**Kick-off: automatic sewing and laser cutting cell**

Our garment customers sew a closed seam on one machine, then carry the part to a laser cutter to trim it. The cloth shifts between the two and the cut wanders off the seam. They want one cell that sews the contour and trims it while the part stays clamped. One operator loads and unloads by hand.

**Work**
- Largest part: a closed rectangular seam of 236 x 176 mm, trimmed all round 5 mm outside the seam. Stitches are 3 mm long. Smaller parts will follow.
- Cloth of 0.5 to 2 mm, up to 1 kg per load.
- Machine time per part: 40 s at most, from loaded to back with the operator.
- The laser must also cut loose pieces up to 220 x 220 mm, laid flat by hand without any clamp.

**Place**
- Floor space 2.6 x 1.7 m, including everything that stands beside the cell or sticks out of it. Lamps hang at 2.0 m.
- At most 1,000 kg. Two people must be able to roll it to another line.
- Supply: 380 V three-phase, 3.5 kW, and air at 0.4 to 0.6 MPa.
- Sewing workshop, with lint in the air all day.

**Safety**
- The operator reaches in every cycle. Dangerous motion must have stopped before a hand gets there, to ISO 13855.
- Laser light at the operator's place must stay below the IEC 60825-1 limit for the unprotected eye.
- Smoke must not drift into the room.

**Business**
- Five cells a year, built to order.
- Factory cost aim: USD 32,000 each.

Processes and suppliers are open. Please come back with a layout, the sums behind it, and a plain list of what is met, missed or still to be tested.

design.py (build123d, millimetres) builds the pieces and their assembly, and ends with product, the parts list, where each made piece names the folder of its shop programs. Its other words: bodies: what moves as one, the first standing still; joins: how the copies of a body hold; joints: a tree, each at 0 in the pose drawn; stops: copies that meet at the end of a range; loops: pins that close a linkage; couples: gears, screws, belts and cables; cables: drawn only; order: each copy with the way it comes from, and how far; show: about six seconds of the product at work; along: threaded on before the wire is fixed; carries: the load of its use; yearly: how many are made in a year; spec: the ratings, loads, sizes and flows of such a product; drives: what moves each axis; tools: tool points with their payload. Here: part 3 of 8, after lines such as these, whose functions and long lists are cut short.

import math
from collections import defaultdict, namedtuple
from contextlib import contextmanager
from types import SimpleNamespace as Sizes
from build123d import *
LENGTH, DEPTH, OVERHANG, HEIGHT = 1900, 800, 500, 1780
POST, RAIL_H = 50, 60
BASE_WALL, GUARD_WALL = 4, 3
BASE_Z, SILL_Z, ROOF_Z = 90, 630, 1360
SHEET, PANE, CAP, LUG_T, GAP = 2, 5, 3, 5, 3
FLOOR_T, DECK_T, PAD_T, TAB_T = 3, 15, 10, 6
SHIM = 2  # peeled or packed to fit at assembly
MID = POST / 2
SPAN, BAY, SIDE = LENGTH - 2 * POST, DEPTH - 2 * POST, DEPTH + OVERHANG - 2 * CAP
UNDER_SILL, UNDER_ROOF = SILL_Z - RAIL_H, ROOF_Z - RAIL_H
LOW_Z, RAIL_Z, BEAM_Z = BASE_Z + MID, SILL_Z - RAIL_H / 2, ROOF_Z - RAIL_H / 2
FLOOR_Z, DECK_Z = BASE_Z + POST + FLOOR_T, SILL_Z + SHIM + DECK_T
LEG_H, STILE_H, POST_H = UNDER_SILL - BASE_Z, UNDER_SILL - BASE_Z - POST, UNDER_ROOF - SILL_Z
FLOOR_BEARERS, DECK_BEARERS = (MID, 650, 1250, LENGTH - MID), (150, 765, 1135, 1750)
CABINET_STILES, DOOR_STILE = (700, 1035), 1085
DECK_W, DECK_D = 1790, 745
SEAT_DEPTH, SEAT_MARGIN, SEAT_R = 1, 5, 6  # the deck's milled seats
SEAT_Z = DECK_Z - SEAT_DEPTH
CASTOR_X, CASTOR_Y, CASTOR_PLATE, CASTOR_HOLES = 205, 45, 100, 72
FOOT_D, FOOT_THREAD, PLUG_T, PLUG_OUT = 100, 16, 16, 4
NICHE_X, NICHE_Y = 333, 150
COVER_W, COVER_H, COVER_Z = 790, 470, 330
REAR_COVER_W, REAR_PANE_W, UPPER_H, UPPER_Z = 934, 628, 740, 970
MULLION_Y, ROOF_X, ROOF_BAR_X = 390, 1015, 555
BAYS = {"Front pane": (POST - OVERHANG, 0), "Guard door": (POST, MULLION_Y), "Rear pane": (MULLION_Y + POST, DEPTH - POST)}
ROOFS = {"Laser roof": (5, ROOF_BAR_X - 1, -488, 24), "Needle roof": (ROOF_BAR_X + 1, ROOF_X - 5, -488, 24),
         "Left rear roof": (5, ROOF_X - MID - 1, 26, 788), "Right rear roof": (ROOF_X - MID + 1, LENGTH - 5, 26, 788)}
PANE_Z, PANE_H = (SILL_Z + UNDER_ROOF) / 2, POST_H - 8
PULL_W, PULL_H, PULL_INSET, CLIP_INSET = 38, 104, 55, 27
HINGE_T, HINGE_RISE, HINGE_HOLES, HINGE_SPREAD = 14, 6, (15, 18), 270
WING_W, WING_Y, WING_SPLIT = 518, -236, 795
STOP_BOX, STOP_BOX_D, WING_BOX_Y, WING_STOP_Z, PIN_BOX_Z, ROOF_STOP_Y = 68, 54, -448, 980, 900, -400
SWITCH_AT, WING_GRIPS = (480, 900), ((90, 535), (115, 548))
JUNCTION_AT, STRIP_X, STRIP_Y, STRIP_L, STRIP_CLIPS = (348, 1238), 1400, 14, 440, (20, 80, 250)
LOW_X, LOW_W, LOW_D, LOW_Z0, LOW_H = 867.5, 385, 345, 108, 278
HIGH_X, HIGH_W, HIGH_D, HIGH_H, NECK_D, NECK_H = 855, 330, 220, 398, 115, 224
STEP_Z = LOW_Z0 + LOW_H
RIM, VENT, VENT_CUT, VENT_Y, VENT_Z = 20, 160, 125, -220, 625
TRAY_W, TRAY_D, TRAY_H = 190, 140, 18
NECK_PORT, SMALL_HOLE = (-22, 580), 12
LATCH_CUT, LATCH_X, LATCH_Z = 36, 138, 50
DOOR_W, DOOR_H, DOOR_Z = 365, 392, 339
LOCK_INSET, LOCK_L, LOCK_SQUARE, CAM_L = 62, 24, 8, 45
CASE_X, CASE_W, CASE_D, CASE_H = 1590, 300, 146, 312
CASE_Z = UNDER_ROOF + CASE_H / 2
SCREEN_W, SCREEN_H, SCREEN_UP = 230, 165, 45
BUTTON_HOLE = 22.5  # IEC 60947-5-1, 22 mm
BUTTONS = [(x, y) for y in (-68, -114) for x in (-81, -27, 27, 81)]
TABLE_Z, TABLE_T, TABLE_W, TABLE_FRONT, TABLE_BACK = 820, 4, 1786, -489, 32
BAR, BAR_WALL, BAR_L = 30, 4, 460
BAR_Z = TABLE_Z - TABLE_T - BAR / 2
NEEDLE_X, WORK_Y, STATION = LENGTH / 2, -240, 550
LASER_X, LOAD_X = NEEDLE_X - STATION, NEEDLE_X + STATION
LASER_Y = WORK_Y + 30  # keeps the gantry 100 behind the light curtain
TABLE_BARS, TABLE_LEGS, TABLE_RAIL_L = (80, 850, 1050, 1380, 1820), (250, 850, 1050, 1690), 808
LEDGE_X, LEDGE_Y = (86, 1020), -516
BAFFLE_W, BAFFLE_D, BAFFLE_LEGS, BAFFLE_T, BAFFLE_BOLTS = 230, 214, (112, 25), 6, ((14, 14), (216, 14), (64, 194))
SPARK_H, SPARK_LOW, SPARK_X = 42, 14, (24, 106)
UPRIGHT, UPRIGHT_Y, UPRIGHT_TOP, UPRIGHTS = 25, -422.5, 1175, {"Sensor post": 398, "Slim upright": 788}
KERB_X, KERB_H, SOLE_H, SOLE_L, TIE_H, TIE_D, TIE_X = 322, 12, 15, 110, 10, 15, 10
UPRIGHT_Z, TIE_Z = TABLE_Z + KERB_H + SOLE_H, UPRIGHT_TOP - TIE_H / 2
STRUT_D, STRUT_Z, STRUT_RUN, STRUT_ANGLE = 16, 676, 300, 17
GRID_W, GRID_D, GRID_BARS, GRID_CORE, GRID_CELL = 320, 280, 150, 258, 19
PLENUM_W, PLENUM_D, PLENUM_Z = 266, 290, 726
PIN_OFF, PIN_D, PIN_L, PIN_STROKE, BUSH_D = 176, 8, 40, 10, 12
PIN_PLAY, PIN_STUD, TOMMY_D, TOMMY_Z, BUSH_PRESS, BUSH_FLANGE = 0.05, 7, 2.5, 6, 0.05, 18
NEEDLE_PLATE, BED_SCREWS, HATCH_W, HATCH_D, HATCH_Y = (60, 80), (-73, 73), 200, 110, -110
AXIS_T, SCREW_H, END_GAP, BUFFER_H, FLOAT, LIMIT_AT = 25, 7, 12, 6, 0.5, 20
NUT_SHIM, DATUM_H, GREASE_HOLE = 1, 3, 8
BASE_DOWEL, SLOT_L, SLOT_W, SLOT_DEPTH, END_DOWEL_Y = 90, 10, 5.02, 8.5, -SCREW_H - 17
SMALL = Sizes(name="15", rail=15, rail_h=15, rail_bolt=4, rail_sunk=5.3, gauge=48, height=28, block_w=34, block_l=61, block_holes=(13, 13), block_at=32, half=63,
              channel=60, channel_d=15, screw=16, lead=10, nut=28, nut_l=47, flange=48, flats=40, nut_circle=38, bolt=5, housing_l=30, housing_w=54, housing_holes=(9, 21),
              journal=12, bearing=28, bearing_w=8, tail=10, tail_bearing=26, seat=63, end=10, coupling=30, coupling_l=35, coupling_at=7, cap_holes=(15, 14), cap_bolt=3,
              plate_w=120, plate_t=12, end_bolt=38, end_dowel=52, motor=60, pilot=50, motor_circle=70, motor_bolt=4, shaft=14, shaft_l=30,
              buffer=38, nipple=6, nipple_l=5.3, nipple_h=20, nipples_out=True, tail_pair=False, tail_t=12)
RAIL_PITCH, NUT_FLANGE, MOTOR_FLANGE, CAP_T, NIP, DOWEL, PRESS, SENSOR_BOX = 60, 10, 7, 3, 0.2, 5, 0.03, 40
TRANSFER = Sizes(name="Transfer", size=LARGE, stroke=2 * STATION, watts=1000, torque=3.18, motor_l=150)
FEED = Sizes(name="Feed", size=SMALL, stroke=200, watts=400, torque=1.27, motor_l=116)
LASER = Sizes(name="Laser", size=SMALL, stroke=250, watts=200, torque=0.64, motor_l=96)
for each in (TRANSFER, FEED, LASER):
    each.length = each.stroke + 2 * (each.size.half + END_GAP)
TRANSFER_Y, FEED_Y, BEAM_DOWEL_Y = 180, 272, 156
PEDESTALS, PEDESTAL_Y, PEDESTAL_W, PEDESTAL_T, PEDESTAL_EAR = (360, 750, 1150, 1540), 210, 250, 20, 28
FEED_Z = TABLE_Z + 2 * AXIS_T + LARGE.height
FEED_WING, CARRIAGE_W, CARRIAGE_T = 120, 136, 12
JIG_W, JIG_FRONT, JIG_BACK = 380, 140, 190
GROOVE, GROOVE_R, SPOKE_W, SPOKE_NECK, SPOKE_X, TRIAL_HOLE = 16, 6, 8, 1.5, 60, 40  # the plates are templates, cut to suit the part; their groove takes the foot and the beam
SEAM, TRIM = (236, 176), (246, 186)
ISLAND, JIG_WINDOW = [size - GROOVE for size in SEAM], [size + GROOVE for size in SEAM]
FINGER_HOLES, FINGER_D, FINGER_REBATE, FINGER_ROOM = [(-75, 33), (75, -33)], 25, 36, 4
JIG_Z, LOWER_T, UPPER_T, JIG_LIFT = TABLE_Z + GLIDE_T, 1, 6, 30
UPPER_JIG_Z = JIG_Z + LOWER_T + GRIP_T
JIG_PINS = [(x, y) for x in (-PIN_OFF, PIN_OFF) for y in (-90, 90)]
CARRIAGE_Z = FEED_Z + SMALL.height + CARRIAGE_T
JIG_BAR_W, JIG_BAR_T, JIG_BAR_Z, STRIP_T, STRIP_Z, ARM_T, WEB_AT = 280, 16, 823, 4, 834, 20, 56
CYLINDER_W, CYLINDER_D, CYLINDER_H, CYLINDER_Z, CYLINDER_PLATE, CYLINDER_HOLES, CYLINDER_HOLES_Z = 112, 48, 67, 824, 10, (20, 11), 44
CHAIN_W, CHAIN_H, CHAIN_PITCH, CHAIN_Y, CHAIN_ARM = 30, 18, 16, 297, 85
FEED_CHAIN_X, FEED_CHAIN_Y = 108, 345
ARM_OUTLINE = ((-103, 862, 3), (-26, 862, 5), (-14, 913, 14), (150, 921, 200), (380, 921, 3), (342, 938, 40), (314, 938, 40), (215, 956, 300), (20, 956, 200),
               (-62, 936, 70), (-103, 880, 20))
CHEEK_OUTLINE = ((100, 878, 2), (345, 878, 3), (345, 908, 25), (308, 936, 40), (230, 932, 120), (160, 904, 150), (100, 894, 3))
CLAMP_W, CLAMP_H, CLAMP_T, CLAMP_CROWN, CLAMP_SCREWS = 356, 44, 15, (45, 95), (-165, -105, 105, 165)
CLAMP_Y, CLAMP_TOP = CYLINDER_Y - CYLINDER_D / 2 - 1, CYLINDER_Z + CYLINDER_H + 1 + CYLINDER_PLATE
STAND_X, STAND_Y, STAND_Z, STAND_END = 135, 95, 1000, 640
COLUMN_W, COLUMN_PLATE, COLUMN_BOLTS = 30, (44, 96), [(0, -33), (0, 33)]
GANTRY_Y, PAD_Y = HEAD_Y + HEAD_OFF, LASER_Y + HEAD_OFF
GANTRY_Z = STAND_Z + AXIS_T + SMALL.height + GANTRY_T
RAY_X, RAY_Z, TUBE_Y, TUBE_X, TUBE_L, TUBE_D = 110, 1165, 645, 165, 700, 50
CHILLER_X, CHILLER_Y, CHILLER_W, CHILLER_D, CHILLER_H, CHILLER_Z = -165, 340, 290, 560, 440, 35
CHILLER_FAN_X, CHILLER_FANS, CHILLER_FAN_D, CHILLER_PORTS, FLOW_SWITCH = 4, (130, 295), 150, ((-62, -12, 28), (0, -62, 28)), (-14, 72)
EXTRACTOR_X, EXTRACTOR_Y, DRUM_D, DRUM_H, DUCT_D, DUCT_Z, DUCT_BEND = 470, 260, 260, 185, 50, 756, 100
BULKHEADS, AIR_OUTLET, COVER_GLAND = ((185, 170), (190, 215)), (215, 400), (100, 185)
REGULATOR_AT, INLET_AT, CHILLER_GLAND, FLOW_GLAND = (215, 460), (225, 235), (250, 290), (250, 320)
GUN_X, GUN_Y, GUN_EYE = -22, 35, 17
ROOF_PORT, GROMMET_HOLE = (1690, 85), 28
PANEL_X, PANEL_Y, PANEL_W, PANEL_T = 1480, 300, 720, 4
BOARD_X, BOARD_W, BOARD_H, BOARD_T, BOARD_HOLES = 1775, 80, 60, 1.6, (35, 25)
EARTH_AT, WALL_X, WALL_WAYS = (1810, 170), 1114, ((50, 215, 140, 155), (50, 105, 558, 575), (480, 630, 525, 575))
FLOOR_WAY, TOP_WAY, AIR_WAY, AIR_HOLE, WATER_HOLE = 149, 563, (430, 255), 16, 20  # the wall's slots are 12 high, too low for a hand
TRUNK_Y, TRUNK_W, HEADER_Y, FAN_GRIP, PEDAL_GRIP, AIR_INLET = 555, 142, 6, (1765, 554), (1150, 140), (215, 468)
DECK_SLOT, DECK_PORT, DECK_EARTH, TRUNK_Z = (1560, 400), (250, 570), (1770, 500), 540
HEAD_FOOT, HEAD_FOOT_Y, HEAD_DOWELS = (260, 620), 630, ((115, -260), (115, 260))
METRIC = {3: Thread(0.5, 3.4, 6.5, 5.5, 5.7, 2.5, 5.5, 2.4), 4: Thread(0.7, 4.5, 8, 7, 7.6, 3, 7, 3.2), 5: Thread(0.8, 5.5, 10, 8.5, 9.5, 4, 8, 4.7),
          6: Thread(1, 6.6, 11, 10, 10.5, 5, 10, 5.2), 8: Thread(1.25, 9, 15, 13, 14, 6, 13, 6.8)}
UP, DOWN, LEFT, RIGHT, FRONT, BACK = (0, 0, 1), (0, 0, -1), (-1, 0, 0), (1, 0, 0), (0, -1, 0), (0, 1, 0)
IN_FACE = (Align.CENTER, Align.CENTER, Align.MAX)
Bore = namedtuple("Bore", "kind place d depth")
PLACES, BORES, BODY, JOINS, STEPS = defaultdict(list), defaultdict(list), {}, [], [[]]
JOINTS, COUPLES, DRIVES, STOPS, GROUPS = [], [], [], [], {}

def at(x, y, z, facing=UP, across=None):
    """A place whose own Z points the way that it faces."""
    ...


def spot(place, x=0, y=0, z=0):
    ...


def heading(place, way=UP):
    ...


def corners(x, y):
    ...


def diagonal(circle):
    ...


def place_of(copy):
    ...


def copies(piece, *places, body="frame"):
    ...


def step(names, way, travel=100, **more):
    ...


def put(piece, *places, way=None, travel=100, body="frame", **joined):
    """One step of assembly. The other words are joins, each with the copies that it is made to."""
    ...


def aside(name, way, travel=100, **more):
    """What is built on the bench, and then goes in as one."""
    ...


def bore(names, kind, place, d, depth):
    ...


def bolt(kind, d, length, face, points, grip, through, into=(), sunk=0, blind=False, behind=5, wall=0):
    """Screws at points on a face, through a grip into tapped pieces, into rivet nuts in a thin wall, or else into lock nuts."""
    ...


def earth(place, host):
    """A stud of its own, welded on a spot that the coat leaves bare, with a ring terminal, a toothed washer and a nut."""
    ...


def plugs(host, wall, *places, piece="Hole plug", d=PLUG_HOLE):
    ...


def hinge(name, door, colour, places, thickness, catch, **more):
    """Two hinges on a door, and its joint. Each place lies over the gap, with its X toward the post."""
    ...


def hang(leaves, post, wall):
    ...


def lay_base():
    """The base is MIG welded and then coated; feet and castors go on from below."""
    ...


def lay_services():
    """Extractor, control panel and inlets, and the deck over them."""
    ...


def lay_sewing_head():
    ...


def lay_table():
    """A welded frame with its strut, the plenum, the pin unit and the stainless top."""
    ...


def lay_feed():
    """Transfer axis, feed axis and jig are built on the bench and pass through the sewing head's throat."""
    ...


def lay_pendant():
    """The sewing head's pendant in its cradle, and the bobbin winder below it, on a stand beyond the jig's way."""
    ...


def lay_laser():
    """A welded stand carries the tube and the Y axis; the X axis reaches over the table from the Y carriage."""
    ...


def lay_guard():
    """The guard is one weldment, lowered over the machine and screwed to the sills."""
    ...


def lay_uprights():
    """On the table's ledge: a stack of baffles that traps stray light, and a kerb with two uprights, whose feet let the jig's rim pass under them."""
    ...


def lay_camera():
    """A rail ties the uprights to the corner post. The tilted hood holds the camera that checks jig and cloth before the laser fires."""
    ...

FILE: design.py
def lay_cabinets():
    """The stepped cabinet under the sewing bed and the screen case are TIG welded from sheet."""
    depth, middle = LOW_D - 3 * SHEET, LOW_Z0 + LOW_H / 2
    with aside("front cabinet", FRONT, 600):
        trough = put("Cabinet trough", at(LOW_X, -SHEET, LOW_Z0))
        back = put("Cabinet back", at(LOW_X, 0, middle, FRONT), way=BACK, weld=trough)
        rim = put("Cabinet rim", at(LOW_X, -SHEET - depth, middle, FRONT), weld=trough)
        top = put("Cabinet top", at(LOW_X, -SHEET - depth / 2, STEP_Z - SHEET), weld=trough + back + rim)
        neck = put("Cabinet neck", at(HIGH_X, 0, STEP_Z), weld=top)
        tower = put("Hook cabinet", at(HIGH_X, -NECK_D, STEP_Z), weld=top + neck)
        put("Hook cabinet back", at(HIGH_X, -NECK_D, STEP_Z + NECK_H, BACK), weld=tower + neck)
        earth(at(800, 0, 355, BACK), back[0])
        with aside("drip tray", UP):
            tray = put("Drip tray", at(HIGH_X + 50, SHEET - NECK_D - HIGH_D, 725))
            for way in (LEFT, RIGHT):
                put("Drip tray end", place_of(tray[0]) * at(way[0] * TRAY_W / 2, TRAY_D / 2, TRAY_H / 2, way), weld=tray)
        bolt("Button", 5, 12, at(HIGH_X, -NECK_D - HIGH_D, 760, FRONT), [(-30, 0), (30, 0)], 2 * SHEET, tower + tray, behind=300)
        put("Cord grip", at(HIGH_X - HIGH_W / 2, *NECK_PORT, LEFT), snap=neck)
        put("Filter fan", at(HIGH_X - HIGH_W / 2, VENT_Y, VENT_Z, LEFT), snap=tower)
    bolt("Flange", 6, 20, at(0, -SHEET, middle, FRONT), [(x, z) for x in CABINET_STILES for z in (-70, 100)], SHEET, back, ["Cabinet stile-1", "Cabinet stile-2"], wall=BASE_WALL)
    bolt("Flange", 4, 8, at(LOW_X - LOW_W / 2, -SHEET, LOW_Z0, FRONT), [(-15, 12)], SHEET, back, ["Front bottom rail-1"])
    place = at(LOW_X, -SHEET, middle, FRONT)
    bolt("Button", 4, 12, place * Pos(0, 0, 3), corners(130, 80), 3, put("Sewing controller", place, travel=400), back, wall=SHEET)
    face = at(LOW_X, -LOW_D, middle, FRONT)
    lid = put("Cabinet lid", face * Pos(0, 0, -SHEET))
    bolt("Button", 4, 12, face, corners(LOW_W / 2 - 12, LOW_H / 2 - 12), SHEET, lid, rim, wall=SHEET)
    put("Lid pull", *[face * Pos(x, LATCH_Z) for x in (-LATCH_X, LATCH_X)], snap=lid)
    for name, edge, side, post in (("left door", DOOR_STILE + MID, LEFT, "Door stile-1"), ("right door", LENGTH - POST, RIGHT, "Right leg-1")):
        gap = at(edge, 0, DOOR_Z, FRONT, side) * Pos(-GAP / 2, 0)
        place = at(edge - side[0] * (DOOR_W - 40), SHEET, BASE_Z + POST, UP, BACK)
        catch = put("Magnet catch", place, travel=30)
        bolt("Cap", 3, 10, place * Pos(7, 0, 4), [(0, -17), (0, 17)], 4, catch, ["Front bottom rail-1"])
        with aside(name, FRONT):
            door = put("Cabinet door", gap * Pos(-(GAP + DOOR_W) / 2, 0), body=name)
            earth(at(edge - side[0] * 62, SHEET, 240, BACK), door[0])
            grip = gap * Pos(30 - DOOR_W, 0)
            bolt("Button", 4, 8, grip * at(0, 0, -SHEET, DOWN), [(0, -52), (0, 52)], SHEET, door, put("Door handle", grip, body=name), blind=True)
            leaves = hinge(name, door, "Blue", [gap * Pos(0, y) for y in (-140, 140)], SHEET, door + catch, after={f"{name} lock": 90})
            lock = gap * Pos(LOCK_INSET - DOOR_W, 0)
            barrel, plug = step(copies("Lock barrel", lock, body=name) + copies("Lock plug", lock, body=f"{name} lock"), FRONT)
            bore(door, "clear", lock, BUTTON_HOLE, SHEET)
            put("Panel nut", lock * at(0, 0, -SHEET, DOWN), body=name)
        hang(leaves, post, BASE_WALL)
        tail = lock * at(0, 0, -LOCK_L, DOWN, LEFT)
        put("Lock cam", tail, travel=60, body=f"{name} lock")
        bolt("Button", 5, 12, tail * Pos(0, 0, CAP), [(0, 0)], 0, [], [plug], blind=True, behind=50)
        JOINTS.append({"name": f"{name} lock", "type": "hinge", "on": name, "moves": f"{name} lock", "at": spot(lock), "axis": FRONT, "range": [0, 90], "holds_by": [plug, barrel]})
        STOPS.extend({"joint": f"{name} lock", "at": end, "between": [plug, barrel]} for end in (0, 90))
    with aside("screen case", FRONT):
        case = put("Screen case", at(CASE_X, 0, UNDER_ROOF + SHEET))
        ends = put("Case floor", at(CASE_X, -CASE_D / 2, UNDER_ROOF), way=DOWN, weld=case) + put("Case top", at(CASE_X, -CASE_D / 2, UNDER_ROOF + CASE_H - SHEET), weld=case)
        rim = put("Case rim", at(CASE_X, -CASE_D, CASE_Z, FRONT), weld=case + ends)
        put("Grommet", place_of(case[0]) * at(100, 0, 110, BACK), snap=case)
    bolt("Flange", 6, 20, at(CASE_X, -SHEET, BEAM_Z + 5, FRONT), corners(100, 10), SHEET, case, ["Middle beam-1"], wall=GUARD_WALL)
    face = at(CASE_X, -CASE_D - 2 * SHEET, CASE_Z, FRONT)
    with aside("screen panel", FRONT):
        panel = put("Screen panel", face * Pos(0, 0, -SHEET))
        screen = copies("Touchscreen", face * Pos(0, SCREEN_UP))
        step(screen + copies("Screen glass", face * Pos(0, SCREEN_UP)), FRONT)
        bolt("Cap", 3, 6, face * at(0, SCREEN_UP, -SHEET, DOWN), corners(SCREEN_W / 2 - 5, SCREEN_H / 2 - 5), SHEET, panel, screen, blind=True)
        put("Push button", *[face * Pos(x, y) for x, y in BUTTONS])
        put("Panel nut", *[face * at(x, y, -SHEET, DOWN) for x, y in BUTTONS])
    bolt("Button", 4, 12, face, corners(CASE_W / 2 - 11, CASE_H / 2 - 11), SHEET, panel, rim, wall=SHEET)
    place = at(CASE_X + 25, -90, UNDER_ROOF + CASE_H)
    tower = copies("Tower base", place)
    step(tower + copies("Tower lamp", place), UP)
    bolt("Button", 4, 12, place * Pos(0, 0, 3), diagonal(74), 3, tower, ends[1:], wall=SHEET)


def lay_panels():
    """Clear panes, roofs and covers."""
    for piece, (y0, y1) in BAYS.items():
        middle, hinged = (y0 + y1) / 2, piece == "Guard door"
        body, sides = "guard door" if hinged else "frame", (-1,) if hinged else (-1, 1)
        seats = [at(PANE + 1, middle + side * ((y1 - y0) / 2 - CLIP_INSET), z, way) for side in sides for z, way in ((UNDER_ROOF, DOWN), (SILL_Z, UP))]
        catches = []
        for k, seat in enumerate(seats):
            shoe = put("Pane shoe", seat, way=LEFT) if k % 2 and not hinged else []  # a loose pane stands in two shoes, and tips out at the top
            face = seat * Pos(0, 0, CAP * len(shoe))
            catches += put("Magnet catch" if k else "Door switch", face, way=UP if shoe else LEFT)
            bolt("Cap", 3, 16 if shoe else 10, face * Pos(7, 0, 4), [(0, -17), (0, 17)], 4 + CAP * len(shoe), catches[-1:] + shoe, ["Left sill-1" if k % 2 else "Left beam-1"],
                 behind=20)
        tip = {} if hinged else {"turn": {"at": [-1, middle, SILL_Z + CAP], "axis": FRONT, "angle": 3}, "path": [[0, 0, 16], [-100, 0, 0]]}
        with aside(piece.lower(), LEFT, **tip):
            pane = put(piece, at(PANE, middle, PANE_Z, LEFT), body=body)
            clips = [put("Strike clip", seat * Pos(-1 - PANE / 2, 0, 4), way=heading(seat, DOWN), body=body, clamp=pane)[0] for seat in seats]
            put("Flush pull", *[at(0, middle + side * ((y1 - y0) / 2 - PULL_INSET), PANE_Z, LEFT) for side in sides], body=body, snap=pane)
            if hinged:
                leaves = hinge(body, pane, "Black", [at(0, y1 - GAP / 2, PANE_Z + z, LEFT, BACK) for z in (-HINGE_SPREAD, HINGE_SPREAD)], PANE, [clips[0], catches[0]])
        if hinged:
            hang(leaves, "Hinge post-1", GUARD_WALL)
        else:
            JOINS.extend([clip, catch, "magnet"] for clip, catch in zip(clips, catches))
    beams = ["Front beam-1", "Middle beam-1", "Rear beam-1"]
    for piece, (x0, x1, y0, y1) in ROOFS.items():
        place = at((x0 + x1) / 2, (y0 + y1) / 2, ROOF_Z)
        bolt("Flange", 5, 16, place * Pos(0, 0, PANE), corners((x1 - x0) / 2 - 80, (y1 - y0) / 2 - 12), PANE, put(piece, place), beams, wall=GUARD_WALL)
    put("Roof grommet", at(*ROOF_PORT, ROOF_Z + PANE), snap=["Right rear roof-1"])
    for piece, x, y, pitch in (("Work light", 385, -265, 140), ("Spot light", 150, -60, 42)):
        bolt("Button", 4, 10, at(x, y, ROOF_Z + PANE), [(-pitch, 0), (pitch, 0)], PANE, ["Laser roof-1"], put(piece, at(x, y, ROOF_Z, DOWN), travel=60), blind=True)
    sheets = [("Side panel", at(LENGTH, (DEPTH + MID) / 2, UPPER_Z, RIGHT), DEPTH / 2 - MID, (-300, 0, 300), ["Side post-1", "Rear post-1"]),
              ("Wing panel", at(LENGTH, WING_Y, WING_SPLIT, RIGHT), WING_W / 2 - 11, (30, 250, 470), ["Wing post-1", "Side post-1"]),
              ("Wing skirt", at(LENGTH, WING_Y, RAIL_Z, RIGHT), WING_W / 2 - 11, (50, 170), ["Wing post-1", "Side post-1"])]
    for piece, place, x, rows, posts in sheets:
        bolt("Flange", 5, 16, place * Pos(0, 0, SHEET), [(side * x, y) for side in (-1, 1) for y in rows], SHEET, put(piece, place), posts, wall=GUARD_WALL)
    lay_switches()
    for k in (-1, 0, 1):
        place = at(LENGTH / 2 + k * (REAR_PANE_W + 4), DEPTH, UPPER_Z, BACK)
        pane = put("Back pane", place)
        for side, rail, wall in ((-1, "Rear top rail-1", BASE_WALL), (1, "Rear beam-1", GUARD_WALL)):
            bolt("Flange", 5, 16, place * Pos(0, side * (UPPER_H / 2 - 15), PANE), [(-220, 0), (220, 0)], PANE, pane, [rail], wall=wall)

def lay_switches():
    """The main switch outside the guard, a stop at the loading and at the sewing station, the pin button and the loading station's lamp."""
    place, outside = at(LENGTH + SHEET, *SWITCH_AT, RIGHT), LENGTH + SHEET
    put("Grommet", place, snap=["Side panel-1"])
    switch = step(copies("Main switch", place) + copies("Switch handle", place), RIGHT)[:1]
    bolt("Button", 4, 12, place * Pos(0, 0, 3), corners(35, 80), 3, switch, ["Side panel-1"], wall=SHEET)
    ahead, behind = [(-27, -25), (-27, 25)], [(STOP_BOX_D + 12, -15), (STOP_BOX_D + 12, 15)]
    for kind, point, holes, sheet, host in (("Stop", (outside, WING_BOX_Y, WING_STOP_Z), ahead, ["Wing panel-1"], "Wing post-1"),
                                            ("Pin", (outside, WING_BOX_Y, PIN_BOX_Z), ahead, ["Wing panel-1"], "Wing post-1"),
                                            ("Stop", (ROOF_X, ROOF_STOP_Y, BEAM_Z), behind, [], "Front roof beam-1")):
        place = at(*point, RIGHT)
        box = step(copies(f"{kind} box", place) + copies(f"{kind} button", place * at(0, 0, 3 + STOP_BOX / 2, LEFT)), RIGHT)[:1]
        bolt("Button", 4, 16 if sheet else 12, place * Pos(0, 0, 3), holes, 3 + SHEET * len(sheet), box + sheet, [host], wall=GUARD_WALL)
    place = at(LENGTH, *JUNCTION_AT, LEFT)
    bolt("Button", 4, 8, place * at(0, 0, -SHEET, DOWN), [(0, -15), (0, 15)], SHEET, ["Side panel-1"], put("Junction box", place), blind=True)
    seats = [at(STRIP_X + x, STRIP_Y, UNDER_ROOF, DOWN, LEFT) for x in STRIP_CLIPS]
    with aside("strip light", DOWN):
        lamp = put("Strip light", at(STRIP_X, STRIP_Y, UNDER_ROOF - 15, RIGHT))
        clips = [put("Lamp clip", seat, way=RIGHT, travel=STRIP_L, clamp=lamp) for seat in seats]
    for seat, clip in zip(seats, clips):
        bolt("Button", 4, 12, seat * Pos(0, 0, 2), [(0, 22)], 2, clip, ["Middle beam-1"], wall=GUARD_WALL)


@contextmanager
def base_cover(piece, place, x, y, posts):
    """A cover gets its fittings on the bench, and is then screwed to two posts."""
    with aside(piece.lower(), heading(place)):
        cover = put(piece, place)
        yield cover
    bolt("Flange", 4, 8, place * Pos(0, 0, SHEET), [(i * x, j * y) for i in (-1, 1) for j in (-1, 0, 1)], SHEET, cover, posts)


def unions(*places):
    put("Bulkhead union", *places)
    put("Panel nut", *[place * at(0, 0, -SHEET, DOWN) for place in places])


def lay_surroundings():
    """The base's covers with their hose ports, the blow gun, the chiller and the pedal."""
    with base_cover("Left cover", at(0, DEPTH / 2, COVER_Z, LEFT), DEPTH / 2 - MID, 200, ["Left leg-1", "Rear leg-1"]) as cover:
        unions(*[at(-SHEET, y, z, LEFT) for y, z in (*BULKHEADS, AIR_OUTLET)])
        for piece, port in (("Grommet", COVER_GLAND), ("Cord grip", CHILLER_GLAND), ("Cord grip", FLOW_GLAND)):
            put(piece, at(-SHEET, *port, LEFT), snap=cover)
    with base_cover("Exhaust cover", at(14 + REAR_COVER_W / 2, DEPTH, COVER_Z, BACK), REAR_COVER_W / 2 - 11, 175, ["Rear leg-1", "Rear stile-1"]):
        unions(at(AIR_INLET[0], DEPTH + SHEET, AIR_INLET[1], BACK))
    for piece, place, x, y, posts in (("Right cover", at(LENGTH, DEPTH / 2, COVER_Z, RIGHT), DEPTH / 2 - MID, 200, ["Right leg-1", "Rear leg-2"]),
                                      ("Rear cover", at(LENGTH - 14 - REAR_COVER_W / 2, DEPTH, COVER_Z, BACK), REAR_COVER_W / 2 - 11, 175, ["Rear leg-2", "Rear stile-1"])):
        bolt("Flange", 4, 8, place * Pos(0, 0, SHEET), [(i * x, j * y) for i in (-1, 1) for j in (-1, 0, 1)], SHEET, put(piece, place), posts)
    put("Cord grip", *[at(LENGTH + SHEET, y, z, RIGHT) for y, z in WING_GRIPS], snap=["Right cover-1"])
    plugs("Left leg-1", BASE_WALL, at(MID, 0, BASE_Z + 18, FRONT))
    plugs("Left sill-1", BASE_WALL, at(0, -89, RAIL_Z, LEFT))
    plugs("Niche wall-1", SHEET, *[at(NICHE_X, 125, z, LEFT) for z in (210, 230, 250)])
    place = at(0, GUN_Y + GUN_EYE, RAIL_Z - 10, LEFT)
    hook = put("Gun hook", place)
    bolt("Button", 5, 20, place * Pos(0, 0, LUG_T), [(0, 6), (0, 24)], LUG_T, hook, ["Left sill-1"], wall=BASE_WALL)
    JOINS.append(step(copies("Blow gun", at(GUN_X, GUN_Y, RAIL_Z - 30)), LEFT, path=[[0, 0, 23], [-80, 0, 0]]) + hook + ["rests"])
    place = at(CHILLER_X, CHILLER_Y, CHILLER_Z)
    fan, pump = (place * at(CHILLER_FAN_X, 0, z, FRONT) for z in CHILLER_FANS)
    fittings = copies("Chiller pump", pump) + copies("Chiller band", place) + copies("Chiller mesh", place) + copies("Chiller display", place)
    step(copies("Chiller", place) + fittings + copies("Chiller handle", *[place * Pos(0, y, CHILLER_H) for y in (80, CHILLER_D - 80)])
         + copies("Chiller fan guard", fan) + copies("Chiller socket", place * at(-118, 0, 285, FRONT))
         + copies("Chiller foot", *[place * Pos(x, CHILLER_D / 2 + y) for x, y in corners(CHILLER_W / 2 - 22, CHILLER_D / 2 - 90)]), LEFT, 400)
    put("Hose cuff", *[pump * at(*port, FRONT) for port in CHILLER_PORTS], travel=40, clamp=fittings[:1])
    put("Pedal", at(1220, -20, 0), way=FRONT, travel=600)


for lay in (lay_base, lay_services, lay_sewing_head, lay_table, lay_feed, lay_pendant, lay_uprights, lay_laser, lay_guard, lay_camera, lay_cabinets, lay_panels, lay_surroundings):
    lay()

# Tubes that are welded shut at both ends get a vent
for piece, size in (("Rear bottom rail", POST), ("Floor bearer", POST), ("Table front rail", BAR), ("Table leg", BAR), ("Tall stand post", POST),
                    ("Right beam", RAIL_H), ("Rear roof beam", RAIL_H), ("Roof bar", BAR)):
    BORES[piece].append(Bore("clear", at(0, -size / 2, 80, FRONT), 4, BASE_WALL))


# Features that many pieces share. Each works on the part that is being built.

def block(x0, x1, y0, y1, z0, z1, mode=Mode.ADD):
    with Locations((x0, y0, z0)):
        Box(x1 - x0, y1 - y0, z1 - z0, align=Align.MIN, mode=mode)


def slab(w, h, z0, z1, r=0, centres=((0, 0),), plane=Plane.XY, mode=Mode.ADD):
    """Rectangles, with round corners if r is given, extruded from z0 to z1."""
    with BuildSketch(plane.offset(z0)) as outline:
        with Locations(*centres):
            RectangleRounded(w, h, r) if r else Rectangle(w, h)
    extrude(outline.sketch, z1 - z0, dir=plane.z_dir, mode=mode)


def disc(d, z0, z1, centres=((0, 0),), plane=Plane.XY, mode=Mode.ADD):
    with BuildSketch(plane.offset(z0)) as outline:
        with Locations(*centres):
            Circle(d / 2)
    extrude(outline.sketch, z1 - z0, dir=plane.z_dir, mode=mode)


def hexagon(flats, z0, z1, mode=Mode.ADD):
    with BuildSketch(Plane.XY.offset(z0)) as outline:
        RegularPolygon(flats / 2, 6, major_radius=False)
    extrude(outline.sketch, z1 - z0, mode=mode)


def prism(points, z0, z1, r=0, plane=Plane.XY, mode=Mode.ADD):
    with BuildSketch(plane.offset(z0)) as outline:
        Polygon(*points, align=None)
        if r:
            fillet(outline.vertices(), r)
    extrude(outline.sketch, z1 - z0, dir=plane.z_dir, mode=mode)


def contour(points, z0, z1, plane=Plane.XY, mode=Mode.ADD):
    """An outline of (x, y, corner radius), extruded from z0 to z1."""
    with BuildSketch(plane.offset(z0)) as outline:
        Polygon(*[(x, y) for x, y, _ in points], align=None)
        for x, y, r in points:
            if r:
                fillet(outline.vertices().sort_by_distance((x, y, 0))[0], r)
    extrude(outline.sketch, z1 - z0, dir=plane.z_dir, mode=mode)


def both_sides(*half):
    """An outline from its right half, which runs upward."""
    return [*half, *((-x, *rest) for x, *rest in half[::-1])]


def turned(*points, mode=Mode.ADD):
    """A profile of (diameter, z), revolved about Z."""
    with BuildSketch(Plane.XZ) as profile:
        Polygon(*[(d / 2, z) for d, z in points], align=None)
    revolve(profile.sketch, Axis.Z, mode=mode)


def pipe(d, bore_d, z0, z1, centres=((0, 0),), plane=Plane.XY):
    with BuildSketch(plane.offset(z0)) as section:
        with Locations(*centres):
            Circle(d / 2)
            Circle(bore_d / 2, mode=Mode.SUBTRACT)
    extrude(section.sketch, z1 - z0, dir=plane.z_dir)


def box_section(w, h, wall, length):
    with BuildSketch() as section:
        RectangleRounded(w, h, 1.5 * wall)
        RectangleRounded(w - 2 * wall, h - 2 * wall, 0.5 * wall, mode=Mode.SUBTRACT)
    extrude(section.sketch, length)


def folded(points, z0, z1, plane=Plane.XY, t=SHEET, r=SHEET):
    """Sheet with square bends of inside radius r. The metal lies to the left of the line through the points."""
    line = [Vector(*point) for point in points]
    lefts = [Vector(UP).cross(b - a).normalized() for a, b in zip(line, line[1:])]
    shifts = [lefts[0], *(a + b for a, b in zip(lefts, lefts[1:])), lefts[-1]]
    other = [point + shift * t for point, shift in zip(line, shifts)]
    with BuildSketch(plane.offset(z0)) as section:
        Polygon(*line, *other[::-1], align=None)
        for k in range(1, len(line) - 1):
            outside, inside = (line[k], other[k]) if lefts[k - 1].cross(lefts[k]).Z > 0 else (other[k], line[k])
            fillet(section.vertices().sort_by_distance(inside)[0], r)
            fillet(section.vertices().sort_by_distance(outside)[0], r + t)
    extrude(section.sketch, z1 - z0, dir=plane.z_dir)


def screw_holes(piece):
    """Clearance holes, counterbores, countersinks, threads and dowel holes, from the layout's patterns."""
    groups = defaultdict(dict)
    for kind, place, d, depth in BORES[piece]:
        groups[kind, d, depth][tuple(spot(place))] = place
    for (kind, d, depth), places in groups.items():
        with Locations(*places.values()):
            if kind == "countersink":
                Cone(d / 2 - depth, d / 2, depth, align=IN_FACE, mode=Mode.SUBTRACT)
            else:
                Cylinder(d / 2, depth, align=IN_FACE, mode=Mode.SUBTRACT)
            if kind == "blind":
                Cylinder((d - METRIC[d].pitch) / 2, depth + 2, align=IN_FACE, mode=Mode.SUBTRACT)
            if kind == "dowel":
                with Locations((0, 0, -depth)):
                    Cone(0, d / 2, 0.3 * d, align=IN_FACE, mode=Mode.SUBTRACT)


def lead_in(d, z, way=-1, size=0.5):
    """A chamfer at the mouth of a bore on the Z axis."""
    turned((0, z), (d + 2 * size, z), (d, z + way * size), (0, z + way * size), mode=Mode.SUBTRACT)


def dowel_slot(x, y, z, depth, turn=0):
    with BuildSketch(Plane.XY.offset(z)) as outline:
        with Locations((x, y)):
            SlotOverall(SLOT_L, SLOT_W, rotation=turn)
    extrude(outline.sketch, depth, mode=CUT)


CUT = Mode.SUBTRACT
ALONG_Y = Plane((0, 0, 0), x_dir=LEFT, z_dir=BACK)


# Base frame

def make_front_bottom_rail():
    with BuildPart() as p:
        box_section(POST, POST, BASE_WALL, SPAN)
        screw_holes("Front bottom rail")
    return p.part


def make_rear_bottom_rail():
    with BuildPart() as p:
        box_section(POST, POST, BASE_WALL, SPAN)
        screw_holes("Rear bottom rail")
    return p.part


def make_left_leg():
    with BuildPart() as p:
        box_section(POST, POST, BASE_WALL, LEG_H)
        screw_holes("Left leg")
    return p.part


def make_right_leg():
    with BuildPart() as p:
        box_section(POST, POST, BASE_WALL, LEG_H)
        screw_holes("Right leg")
    return p.part


def make_rear_leg():
    with BuildPart() as p:
        box_section(POST, POST, BASE_WALL, LEG_H)
        screw_holes("Rear leg")
    return p.part


def make_floor_bearer():
    with BuildPart() as p:
        box_section(POST, POST, BASE_WALL, BAY)
        screw_holes("Floor bearer")
    return p.part


def make_cabinet_stile():
    with BuildPart() as p:
        box_section(POST, POST, BASE_WALL, STILE_H)
        screw_holes("Cabinet stile")
    return p.part


def make_door_stile():
    with BuildPart() as p:
        box_section(POST, POST, BASE_WALL, STILE_H)
        screw_holes("Door stile")
    return p.part


def make_rear_stile():
    with BuildPart() as p:
        box_section(POST, POST, BASE_WALL, STILE_H)
        screw_holes("Rear stile")
    return p.part


def make_front_top_rail():
    with BuildPart() as p:
        box_section(POST, RAIL_H, BASE_WALL, SPAN)
        screw_holes("Front top rail")
    return p.part


def make_rear_top_rail():
    with BuildPart() as p:
        box_section(POST, RAIL_H, BASE_WALL, SPAN)
        screw_holes("Rear top rail")
    return p.part


def make_deck_bearer():
    with BuildPart() as p:
        box_section(POST, RAIL_H, BASE_WALL, BAY)
        screw_holes("Deck bearer")
    return p.part


def make_left_sill():
    with BuildPart() as p:
        box_section(POST, RAIL_H, BASE_WALL, SIDE)
        screw_holes("Left sill")
    return p.part


def make_right_sill():
    with BuildPart() as p:
        box_section(POST, RAIL_H, BASE_WALL, SIDE)
        screw_holes("Right sill")
    return p.part


def make_tube_cap():
    with BuildPart() as p:
        slab(POST, RAIL_H, 0, CAP, 5)
    return p.part


def make_foot_plate():
    side = POST - 2 * BASE_WALL - 0.3
    with BuildPart() as p:
        slab(side, side, 0, PLUG_T, 4)
        screw_holes("Foot plate")
    return p.part


def make_castor_plate():
    with BuildPart() as p:
        slab(CASTOR_PLATE, CASTOR_PLATE, 0, PAD_T, 3)
        screw_holes("Castor plate")
    return p.part


def make_floor():
    with BuildPart() as p:
        slab(LENGTH - 10, BAY - 2, 0, FLOOR_T, 3)
        disc(SMALL_HOLE, 0, FLOOR_T, [(PEDAL_GRIP[0] - LENGTH / 2, PEDAL_GRIP[1] - DEPTH / 2)], mode=CUT)  # pedal lead
        screw_holes("Floor")
    return p.part


def make_niche_wall():
    with BuildPart() as p:
        folded([(1, NICHE_Y), (NICHE_X - POST, NICHE_Y), (NICHE_X - POST, 8)], 0, UNDER_SILL - FLOOR_Z)
        disc(30, NICHE_Y, NICHE_Y + SHEET, [(POST - x, z - FLOOR_Z) for x, z in (INLET_AT, REGULATOR_AT)], ALONG_Y, CUT)
        screw_holes("Niche wall")
    return p.part


def make_compartment_wall():
    with BuildPart() as p:
        block(POST + 2, DEPTH - 4, FLOOR_Z, UNDER_SILL - 1, 0, SHEET)  # shuts the electrics off from the open bay
        for way in WALL_WAYS:
            block(*way, 0, SHEET, CUT)
        disc(AIR_HOLE, 0, SHEET, [AIR_WAY], mode=CUT)
    return p.part


def make_trunk_tray():
    height = UNDER_SILL - TRUNK_Z + 6
    with BuildPart() as p:
        folded([(-TRUNK_W / 2, height), (-TRUNK_W / 2, 0), (TRUNK_W / 2, 0), (TRUNK_W / 2, height)], DECK_BEARERS[0] - 20, WALL_X + 4, Plane.YZ)
    return p.part


def make_door_header():
    with BuildPart() as p:
        block(DOOR_STILE + MID, LENGTH - POST, DOOR_Z + DOOR_H / 2 + GAP, UNDER_SILL, 0, SHEET)
        disc(SMALL_HOLE, 0, SHEET, [FAN_GRIP], mode=CUT)
    return p.part


def make_lock_bar():
    with BuildPart() as p:
        slab(60, STILE_H, 0, LUG_T, centres=[(0, STILE_H / 2)])  # both doors' cams turn behind it
    return p.part


def deck_seats():
    """Centre and size of the seats for the four pedestals and the sewing head."""
    feet = [(x, PEDESTAL_Y, PEDESTAL_T, PEDESTAL_W + 2 * PEDESTAL_EAR) for x in PEDESTALS] + [(NEEDLE_X, WORK_Y + HEAD_FOOT_Y, *HEAD_FOOT)]
    return [(x - LENGTH / 2, y, w + 2 * SEAT_MARGIN, h + 2 * SEAT_MARGIN) for x, y, w, h in feet]


def make_deck():
    with BuildPart() as p:
        slab(DECK_W, DECK_D, 0, DECK_T, 8, [(0, DECK_D / 2)])
        machine = Plane((-LENGTH / 2, 0, 0))
        slab(330, 80, 0, DECK_T, 15, [DECK_SLOT], machine, CUT)  # cable and hose ways
        slab(90, 220, 0, DECK_T, 15, [DECK_PORT], machine, CUT)
        disc(DUCT_D + 20, 0, DECK_T, [(EXTRACTOR_X, EXTRACTOR_Y)], machine, CUT)
        for x, y, w, h in deck_seats():  # milled in one set-up and left bare
            slab(w, h, DECK_T - SEAT_DEPTH, DECK_T, SEAT_R, [(x, y)], mode=CUT)
        screw_holes("Deck")
    return p.part


def make_control_plate():
    height = UNDER_SILL - FLOOR_Z - SHIM
    with BuildPart() as p:
        folded([(40, height), (0, height), (0, 0), (40, 0)], -PANEL_W / 2, PANEL_W / 2, Plane.YZ, PANEL_T, PANEL_T)
        screw_holes("Control plate")
    return p.part


def make_interlock_board():
    with BuildPart() as p:
        slab(BOARD_W, BOARD_H, 0, BOARD_T)
        disc(3.2, 0, BOARD_T, corners(*BOARD_HOLES), mode=CUT)
    return p.part


# Table

def make_table_front_rail():
    with BuildPart() as p:
        box_section(BAR, BAR, BAR_WALL, SPAN - 2 * (LUG_T + SHIM))
        screw_holes("Table front rail")
    return p.part


def make_table_rear_rail():
    with BuildPart() as p:
        box_section(BAR, BAR, BAR_WALL, TABLE_RAIL_L)
    return p.part


def make_table_bar():
    with BuildPart() as p:
        box_section(BAR, BAR, BAR_WALL, BAR_L)
        screw_holes("Table bar")
    return p.part


def make_grid_bar():
    with BuildPart() as p:
        box_section(BAR, BAR, BAR_WALL, BAR_L)
        screw_holes("Grid bar")
    return p.part


def make_pin_bar():
    with BuildPart() as p:
        box_section(BAR, BAR, BAR_WALL, BAR_L)
        screw_holes("Pin bar")
    return p.part


def make_table_leg():
    with BuildPart() as p:
        box_section(BAR, BAR, BAR_WALL, BAR_Z - BAR / 2 - DECK_Z - SHIM - TAB_T)
        screw_holes("Table leg")
    return p.part


def make_leg_foot():
    with BuildPart() as p:
        slab(40, 66, 0, TAB_T, 3)
        screw_holes("Leg foot")
    return p.part


def make_table_tab():
    with BuildPart() as p:
        slab(BAR, 70, 0, LUG_T, 3)
        screw_holes("Table tab")
    return p.part


def make_strut_lug():
    with BuildPart() as p:
        slab(BAR, 36, 0, LUG_T, 2)
    return p.part


def make_strut():
    length = STRUT_RUN / math.cos(math.radians(STRUT_ANGLE))
    with BuildPart() as p:
        pipe(STRUT_D, STRUT_D - 4, -STRUT_D, length + STRUT_D)
        mitre = Vector(UP).rotate(Axis.Y, STRUT_ANGLE)
        split(bisect_by=Plane((0, 0, 0), z_dir=mitre), keep=Keep.TOP)
        split(bisect_by=Plane((0, 0, length), z_dir=mitre), keep=Keep.BOTTOM)
    return p.part


def make_table():
    half, (left, right) = TABLE_W / 2, (x - NEEDLE_X for x in LEDGE_X)
    ledge, front, back = (y - WORK_Y for y in (LEDGE_Y, TABLE_FRONT, TABLE_BACK))
    with BuildPart() as p:
        contour([(-half, front, 5), (left, front, 3), (left, ledge, 3), (right, ledge, 5), (right + 27, front, 5), (half, front, 5), (half, back, 5), (-half, back, 5)], 0, TABLE_T)
        slab(GRID_W, GRID_D, 0, TABLE_T, 4, [(-STATION, LASER_Y - WORK_Y)], mode=CUT)
        slab(NEEDLE_PLATE[0] + 1, NEEDLE_PLATE[1] + 1, 0, TABLE_T, 4, mode=CUT)
        slab(HATCH_W + 1, HATCH_D + 1, 0, TABLE_T, 4, [(0, HATCH_Y)], mode=CUT)
        screw_holes("Table")
    return p.part


def make_bobbin_hatch():
    with BuildPart() as p:
        slab(HATCH_W, HATCH_D, 0, TABLE_T, 4)
        disc(20, 0, TABLE_T, [(0, 20 - HATCH_D / 2)], mode=CUT)  # finger hole
    return p.part


def make_baffle_plate():
    side, front = BAFFLE_LEGS
    with BuildPart() as p:
        contour([(0, 0, 4), (BAFFLE_W, 0, 4), (BAFFLE_W, front, 4), (side, front, 6), (side, BAFFLE_D, 20), (0, BAFFLE_D, 20)], 0, BAFFLE_T)
        screw_holes("Baffle plate")
    return p.part


def make_spark_guard():
    left, right = SPARK_X
    with BuildPart() as p:
        folded([(0, SPARK_H), (0, 0), (22, 0)], 0, BAFFLE_W, Plane.YZ)
        contour([(0, 0, 0), (BAFFLE_W, 0, 0), (BAFFLE_W, SPARK_LOW, 2), (right, SPARK_LOW, 2), (right, SPARK_H, 6), (left, SPARK_H, 3), (left, SPARK_LOW, 2), (0, SPARK_LOW, 2)],
                -22, 0, Plane.XZ, Mode.INTERSECT)
        screw_holes("Spark guard")
    return p.part


def make_kerb():
    with BuildPart() as p:
        slab(UPRIGHT, KERB_H, 0, ROOF_X - KERB_X)
        screw_holes("Kerb")
    return p.part


def make_upright_foot():
    with BuildPart() as p:
        slab(UPRIGHT, SOLE_H, 0, SOLE_L)
        screw_holes("Upright foot")
    return p.part


def make_foot_cheek():
    with BuildPart() as p:
        prism([(-16, -SOLE_H), (27, -SOLE_H), (27, 4), (14, 41), (-16, 41)], 0, CAP, 3)
        screw_holes("Foot cheek")
    return p.part


def make_sensor_post():
    with BuildPart() as p:
        slab(UPRIGHT, UPRIGHT, 0, UPRIGHT_TOP - UPRIGHT_Z)
        screw_holes("Sensor post")
    return p.part


def make_slim_upright():
    with BuildPart() as p:
        slab(UPRIGHT, UPRIGHT, 0, UPRIGHT_TOP - UPRIGHT_Z)
        screw_holes("Slim upright")
    return p.part


def make_tie_rail():
    with BuildPart() as p:
        slab(TIE_D, TIE_H, 0, UPRIGHTS["Slim upright"] + UPRIGHT / 2 - TIE_X)
        screw_holes("Tie rail")
    return p.part


def make_plenum_pan():
    half, height, rim = PLENUM_W / 2, BAR_Z - BAR / 2 - SHEET - PLENUM_Z, GRID_BARS + BAR / 2
    with BuildPart() as p:
        folded([(-rim, height), (-half, height), (-half, 0), (half, 0), (half, height), (rim, height)], -PLENUM_D / 2, PLENUM_D / 2, Plane.XZ)
        screw_holes("Plenum pan")
    return p.part


def make_plenum_front():
    with BuildPart() as p:
        block(-PLENUM_W / 2, PLENUM_W / 2, 0, TABLE_Z - TABLE_T - PLENUM_Z - 1, 0, SHEET)
    return p.part


def make_plenum_back():
    with BuildPart() as p:
        block(-PLENUM_W / 2, PLENUM_W / 2, 0, TABLE_Z - TABLE_T - PLENUM_Z - 1, 0, SHEET)
        disc(DUCT_D - 4, 0, SHEET, [(LASER_X - EXTRACTOR_X, DUCT_Z - PLENUM_Z)], mode=CUT)
    return p.part


def make_plenum_spigot():
    with BuildPart() as p:
        pipe(DUCT_D, DUCT_D - 4, 0, 30)
    return p.part


def make_pin_bracket():
    with BuildPart() as p:
        slab(70, 96, 0, TAB_T, 3)
        screw_holes("Pin bracket")
    return p.part


def make_table_pin():
    d = PIN_D - PIN_PLAY
    with BuildPart() as p:
        turned((0, -PIN_STUD), (4, -PIN_STUD), (5, 0.5 - PIN_STUD), (5, -2), (3.8, -2), (3.8, 0), (d, 0), (d, PIN_L - 2), (d - 2, PIN_L), (0, PIN_L))
        disc(TOMMY_D, -PIN_D, PIN_D, [(0, TOMMY_Z)], Plane.XZ, CUT)
    return p.part


def make_pin_bush():
    d, inside, top = BUSH_D + BUSH_PRESS, PIN_D + BUSH_PRESS, TABLE_T - 0.2  # the bore closes to the pin's size as it is pressed in
    with BuildPart() as p:
        turned((inside, -8), (BUSH_FLANGE, -8), (BUSH_FLANGE, 0), (d, 0), (d, top - 0.5), (d - 0.6, top), (inside, top))
    return p.part


# Linear axes

def axis_channel(axis):
    block(-axis.length / 2, axis.length / 2, -axis.size.channel / 2, axis.size.channel / 2, -axis.size.channel_d, 0, CUT)


def make_transfer_base():
    with BuildPart() as p:
        slab(TRANSFER.length, 190, -AXIS_T, 0)
        axis_channel(TRANSFER)
        screw_holes("Transfer base")
    return p.part


def make_feed_base():
    end, wing = FEED.length / 2, FEED_WING
    with BuildPart() as p:
        with BuildSketch() as outline:
            Polygon((-end, -wing), (45, -wing), (45, -80), (end, -80), (end, 80), (45, 80), (45, wing), (-end, wing), align=None)
            fillet(outline.vertices().group_by(Axis.X)[1], 12)
        extrude(amount=-AXIS_T)
        axis_channel(FEED)
        screw_holes("Feed base")
    return p.part


def make_laser_base():
    with BuildPart() as p:
        block(-LASER.length / 2, LASER.length / 2, -80, 60, -AXIS_T, 0)
        axis_channel(LASER)
        dowel_slot(-BASE_DOWEL, 0, -AXIS_T, SLOT_DEPTH)
        screw_holes("Laser base")
    return p.part


def make_motor_plate(s):
    with BuildPart() as p:
        block(-s.plate_w / 2, s.plate_w / 2, -max(s.motor / 2, AXIS_T + SCREW_H), s.motor / 2, 0, s.plate_t)
        disc(s.pilot, 0, s.plate_t, mode=CUT)  # the servo's pilot, H7
        lead_in(s.pilot, s.plate_t)
        dowel_slot(s.end_dowel, END_DOWEL_Y, 0, SLOT_DEPTH)
        screw_holes(f"Motor plate {s.name}")
    return p.part


def make_tail_plate(s):
    with BuildPart() as p:
        block(-s.plate_w / 2, s.plate_w / 2, -AXIS_T - SCREW_H, s.height - SCREW_H - 1, 0, s.tail_t)
        if s.tail_pair:
            disc(s.tail_bearing, 0, s.tail_t, mode=CUT)  # H7; the pair slides in it as the screw warms
        else:
            disc(s.tail_bearing, 0, s.bearing_w + 2 * FLOAT, mode=CUT)  # H7; the bearing floats in it
            disc(s.tail_bearing - 6, 0, s.tail_t, mode=CUT)
        lead_in(s.tail_bearing, 0, 1)
        dowel_slot(s.end_dowel, END_DOWEL_Y, 0, SLOT_DEPTH)
        screw_holes(f"Tail plate {s.name}")
    return p.part


def make_bearing_housing(s):
    half = s.channel / 2 - 0.05
    with BuildPart() as p:
        block(-half, half, -SCREW_H - s.channel_d, s.height - SCREW_H - 1, -2 * s.bearing_w - 4, -NIP)  # the outer rings stand proud, so that the cap clamps them
        disc(s.bearing, -2 * s.bearing_w, 0, mode=CUT)  # H7
        disc(s.bearing - 6, -2 * s.bearing_w - 4, 0, mode=CUT)
        lead_in(s.bearing, -NIP)
        screw_holes(f"Bearing housing {s.name}")
    return p.part


def make_bearing_cap(s):
    with BuildPart() as p:
        slab(2 * s.cap_holes[0] + 14, 2 * s.cap_holes[1] + 11, 0, CAP_T, 3)
        disc(s.bearing - 5, 0, CAP_T, mode=CUT)
        screw_holes(f"Bearing cap {s.name}")
    return p.part


def make_nut_housing(s):
    with BuildPart() as p:
        block(-s.housing_w / 2, s.housing_w / 2, -s.flats / 2, s.height - SCREW_H - NUT_SHIM, -s.housing_l, 0)
        disc(s.nut, -s.housing_l, 0, mode=CUT)  # H7
        lead_in(s.nut, 0)
        screw_holes(f"Nut housing {s.name}")
    return p.part


def make_pedestal():
    half, ear, height = PEDESTAL_W / 2, PEDESTAL_W / 2 + PEDESTAL_EAR, TABLE_Z - SEAT_Z
    with BuildPart() as p:
        with BuildSketch() as outline:
            Polygon((-ear, 0), (ear, 0), (ear, 14), (half, 14), (half, height), (-half, height), (-half, 14), (-ear, 14), align=None)
            fillet(outline.vertices().group_by(Axis.Y)[1].sort_by(Axis.X)[1:3], 9)
        extrude(amount=PEDESTAL_T)
        screw_holes("Pedestal")
    return p.part


def make_chain_tray():
    with BuildPart() as p:
        folded([(-20, 0), (42, 0), (42, 22)], -20, 1440, Plane.YZ)
        screw_holes("Chain tray")
    return p.part


def make_chain_arm():
    half, tip, back = CHAIN_W / 2, CHAIN_ARM + 12, FEED_CHAIN_Y - CHAIN_Y + 12
    with BuildPart() as p:
        prism([(-13, -200), (13, -200), (13, -half), (tip, -half), (tip, half), (13, half), (13, back), (-13, back)], 0, CAP, 3)
        screw_holes("Chain arm")
    return p.part


def make_chain_tab():
    with BuildPart() as p:
        slab(FEED_CHAIN_X, 20, 0, CAP, 3, [(FEED_CHAIN_X / 2 + 12, 0)])
        screw_holes("Chain tab")
    return p.part


def make_feed_carriage():
    with BuildPart() as p:
        slab(CARRIAGE_W, 2 * SMALL.half, -CARRIAGE_T, 0)
        screw_holes("Feed carriage")
    return p.part


# Jig

def make_jig_arm():
    with BuildPart() as p:
        contour([(y - FEED_Y, z - FEED_Z, r) for y, z, r in ARM_OUTLINE], 0, ARM_T)
        screw_holes("Jig arm")
    return p.part

def make_feed_cheek():
    with BuildPart() as p:
        contour([(y - FEED_Y, z - FEED_Z, r) for y, z, r in CHEEK_OUTLINE], 0, CAP)
        screw_holes("Feed cheek")
    return p.part


def make_jig_clamp():
    (crown, root), top = CLAMP_CROWN, round(CLAMP_TOP + 1 - UPPER_JIG_Z - UPPER_T)
    with BuildPart() as p:
        contour(both_sides((CLAMP_W / 2, 0, 1), (CLAMP_W / 2, CLAMP_H, 5), (root, CLAMP_H, 20), (crown, top, 12)), 0, CLAMP_T)
        screw_holes("Jig clamp")
    return p.part


def make_jig_bar():
    height = CARRIAGE_Z - JIG_BAR_Z
    with BuildPart() as p:
        contour(both_sides((JIG_BAR_W / 2, 0, 3), (JIG_BAR_W / 2, 23, 3), (CARRIAGE_W / 2, 23, 10), (CARRIAGE_W / 2, height, 2)), 0, JIG_BAR_T)
        screw_holes("Jig bar")
    return p.part


def make_arm_web():
    length = FEED_Y - WEB_AT + 6 - WORK_Y - JIG_BACK
    with BuildPart() as p:
        slab(CARRIAGE_W - 4, length, 0, CAP, 3, [(0, length / 2)])
        screw_holes("Arm web")
    return p.part


def make_cylinder_pad():
    with BuildPart() as p:
        slab(62, 42, 0, TAB_T, 3)
        screw_holes("Cylinder pad")
    return p.part


def make_clamp_strip():
    with BuildPart() as p:
        slab(JIG_BAR_W, 20, 0, STRIP_T, 3)
        screw_holes("Clamp strip")
    return p.part


def jig_template():
    """The lower plate's slots. Its island carries the cut part home on six spokes, whose necks are narrower than a stitch: the needle steps over them
    with its thread trimmed, and the beam cuts the cloth on top of them, so that seam and cut both go all round."""
    with BuildSketch() as slots:
        RectangleRounded(*JIG_WINDOW, GROOVE_R)
        RectangleRounded(*ISLAND, GROOVE_R, mode=CUT)
        spoke = both_sides((SPOKE_W / 2, -GROOVE / 2), (SPOKE_NECK / 2, -SPOKE_NECK), (SPOKE_NECK / 2, SPOKE_NECK), (SPOKE_W / 2, GROOVE / 2))
        with Locations(*corners(SPOKE_X, SEAM[1] / 2), *[Pos(side * SEAM[0] / 2, 0) * Rot(0, 0, 90) for side in (-1, 1)]):
            Polygon(*spoke, align=None, mode=CUT)
        Circle(TRIAL_HOLE / 2)
    extrude(slots.sketch, LOWER_T, mode=CUT)


def make_lower_jig():
    with BuildPart() as p:
        folded([(-JIG_FRONT, 0), (JIG_BACK, 0), (JIG_BACK, 24)], -JIG_W / 2, JIG_W / 2, Plane.YZ, LOWER_T, LOWER_T)
        jig_template()
        screw_holes("Lower jig")
    return p.part


def make_upper_jig():
    half, notch, back = JIG_W / 2, CYLINDER_W / 2 + 12, CLAMP_Y - WORK_Y
    with BuildPart() as p:
        contour(both_sides((half, -JIG_FRONT, 8), (half, back + 12, 8), (notch + 12, back + 12, 6), (notch, back, 6)), 0, UPPER_T)
        slab(*JIG_WINDOW, 0, UPPER_T, GROOVE_R, mode=CUT)
        disc(6.5, 0, UPPER_T, JIG_PINS, mode=CUT)
        disc(PIN_D + 2, 0, UPPER_T, [(PIN_OFF, 0)], mode=CUT)
        screw_holes("Upper jig")
    return p.part


def make_upper_island():
    with BuildPart() as p:
        slab(*ISLAND, 0, UPPER_T, GROOVE_R)
        disc(TRIAL_HOLE, 0, UPPER_T, mode=CUT)
        disc(FINGER_D, 0, UPPER_T, FINGER_HOLES, mode=CUT)
        disc(FINGER_REBATE, 0, FINGER_ROOM, FINGER_HOLES, mode=CUT)  # a fingertip hooks under the lip
        screw_holes("Upper island")
    return p.part


# Laser

def make_stand_foot():
    with BuildPart() as p:
        slab(110, 110, 0, PAD_T, 5)
        screw_holes("Stand foot")
    return p.part


def make_tall_stand_post():
    with BuildPart() as p:
        box_section(POST, POST, BASE_WALL, GANTRY_Z - TAB_T - POST - DECK_Z - PAD_T)
        screw_holes("Tall stand post")
    return p.part


def make_short_stand_post():
    with BuildPart() as p:
        slab(COLUMN_W, COLUMN_W, 0, STAND_Z - 3 * PAD_T - RAIL_H - SHIM - DECK_Z)
    return p.part


def make_column_plate():
    with BuildPart() as p:
        slab(*COLUMN_PLATE, 0, PAD_T, 5)
        screw_holes("Column plate")
    return p.part


def make_stand_beam():
    with BuildPart() as p:
        box_section(POST, RAIL_H, BASE_WALL, TUBE_Y - MID - PAD_Y + 185)
        screw_holes("Stand beam")
    return p.part


def make_shelf_bearer():
    with BuildPart() as p:
        box_section(POST, POST, BASE_WALL, TUBE_L)
    return p.part


def make_stand_pad():
    with BuildPart() as p:
        slab(430, 144, 0, PAD_T, 6, [(0, -10)])
        screw_holes("Stand pad")
    return p.part


def make_chain_pad():
    with BuildPart() as p:
        prism([(-62, 215), (82, 215), (82, 92), (125, 92), (125, 415), (-62, 415)], 0, PAD_T, 6)
        screw_holes("Chain pad")
    return p.part
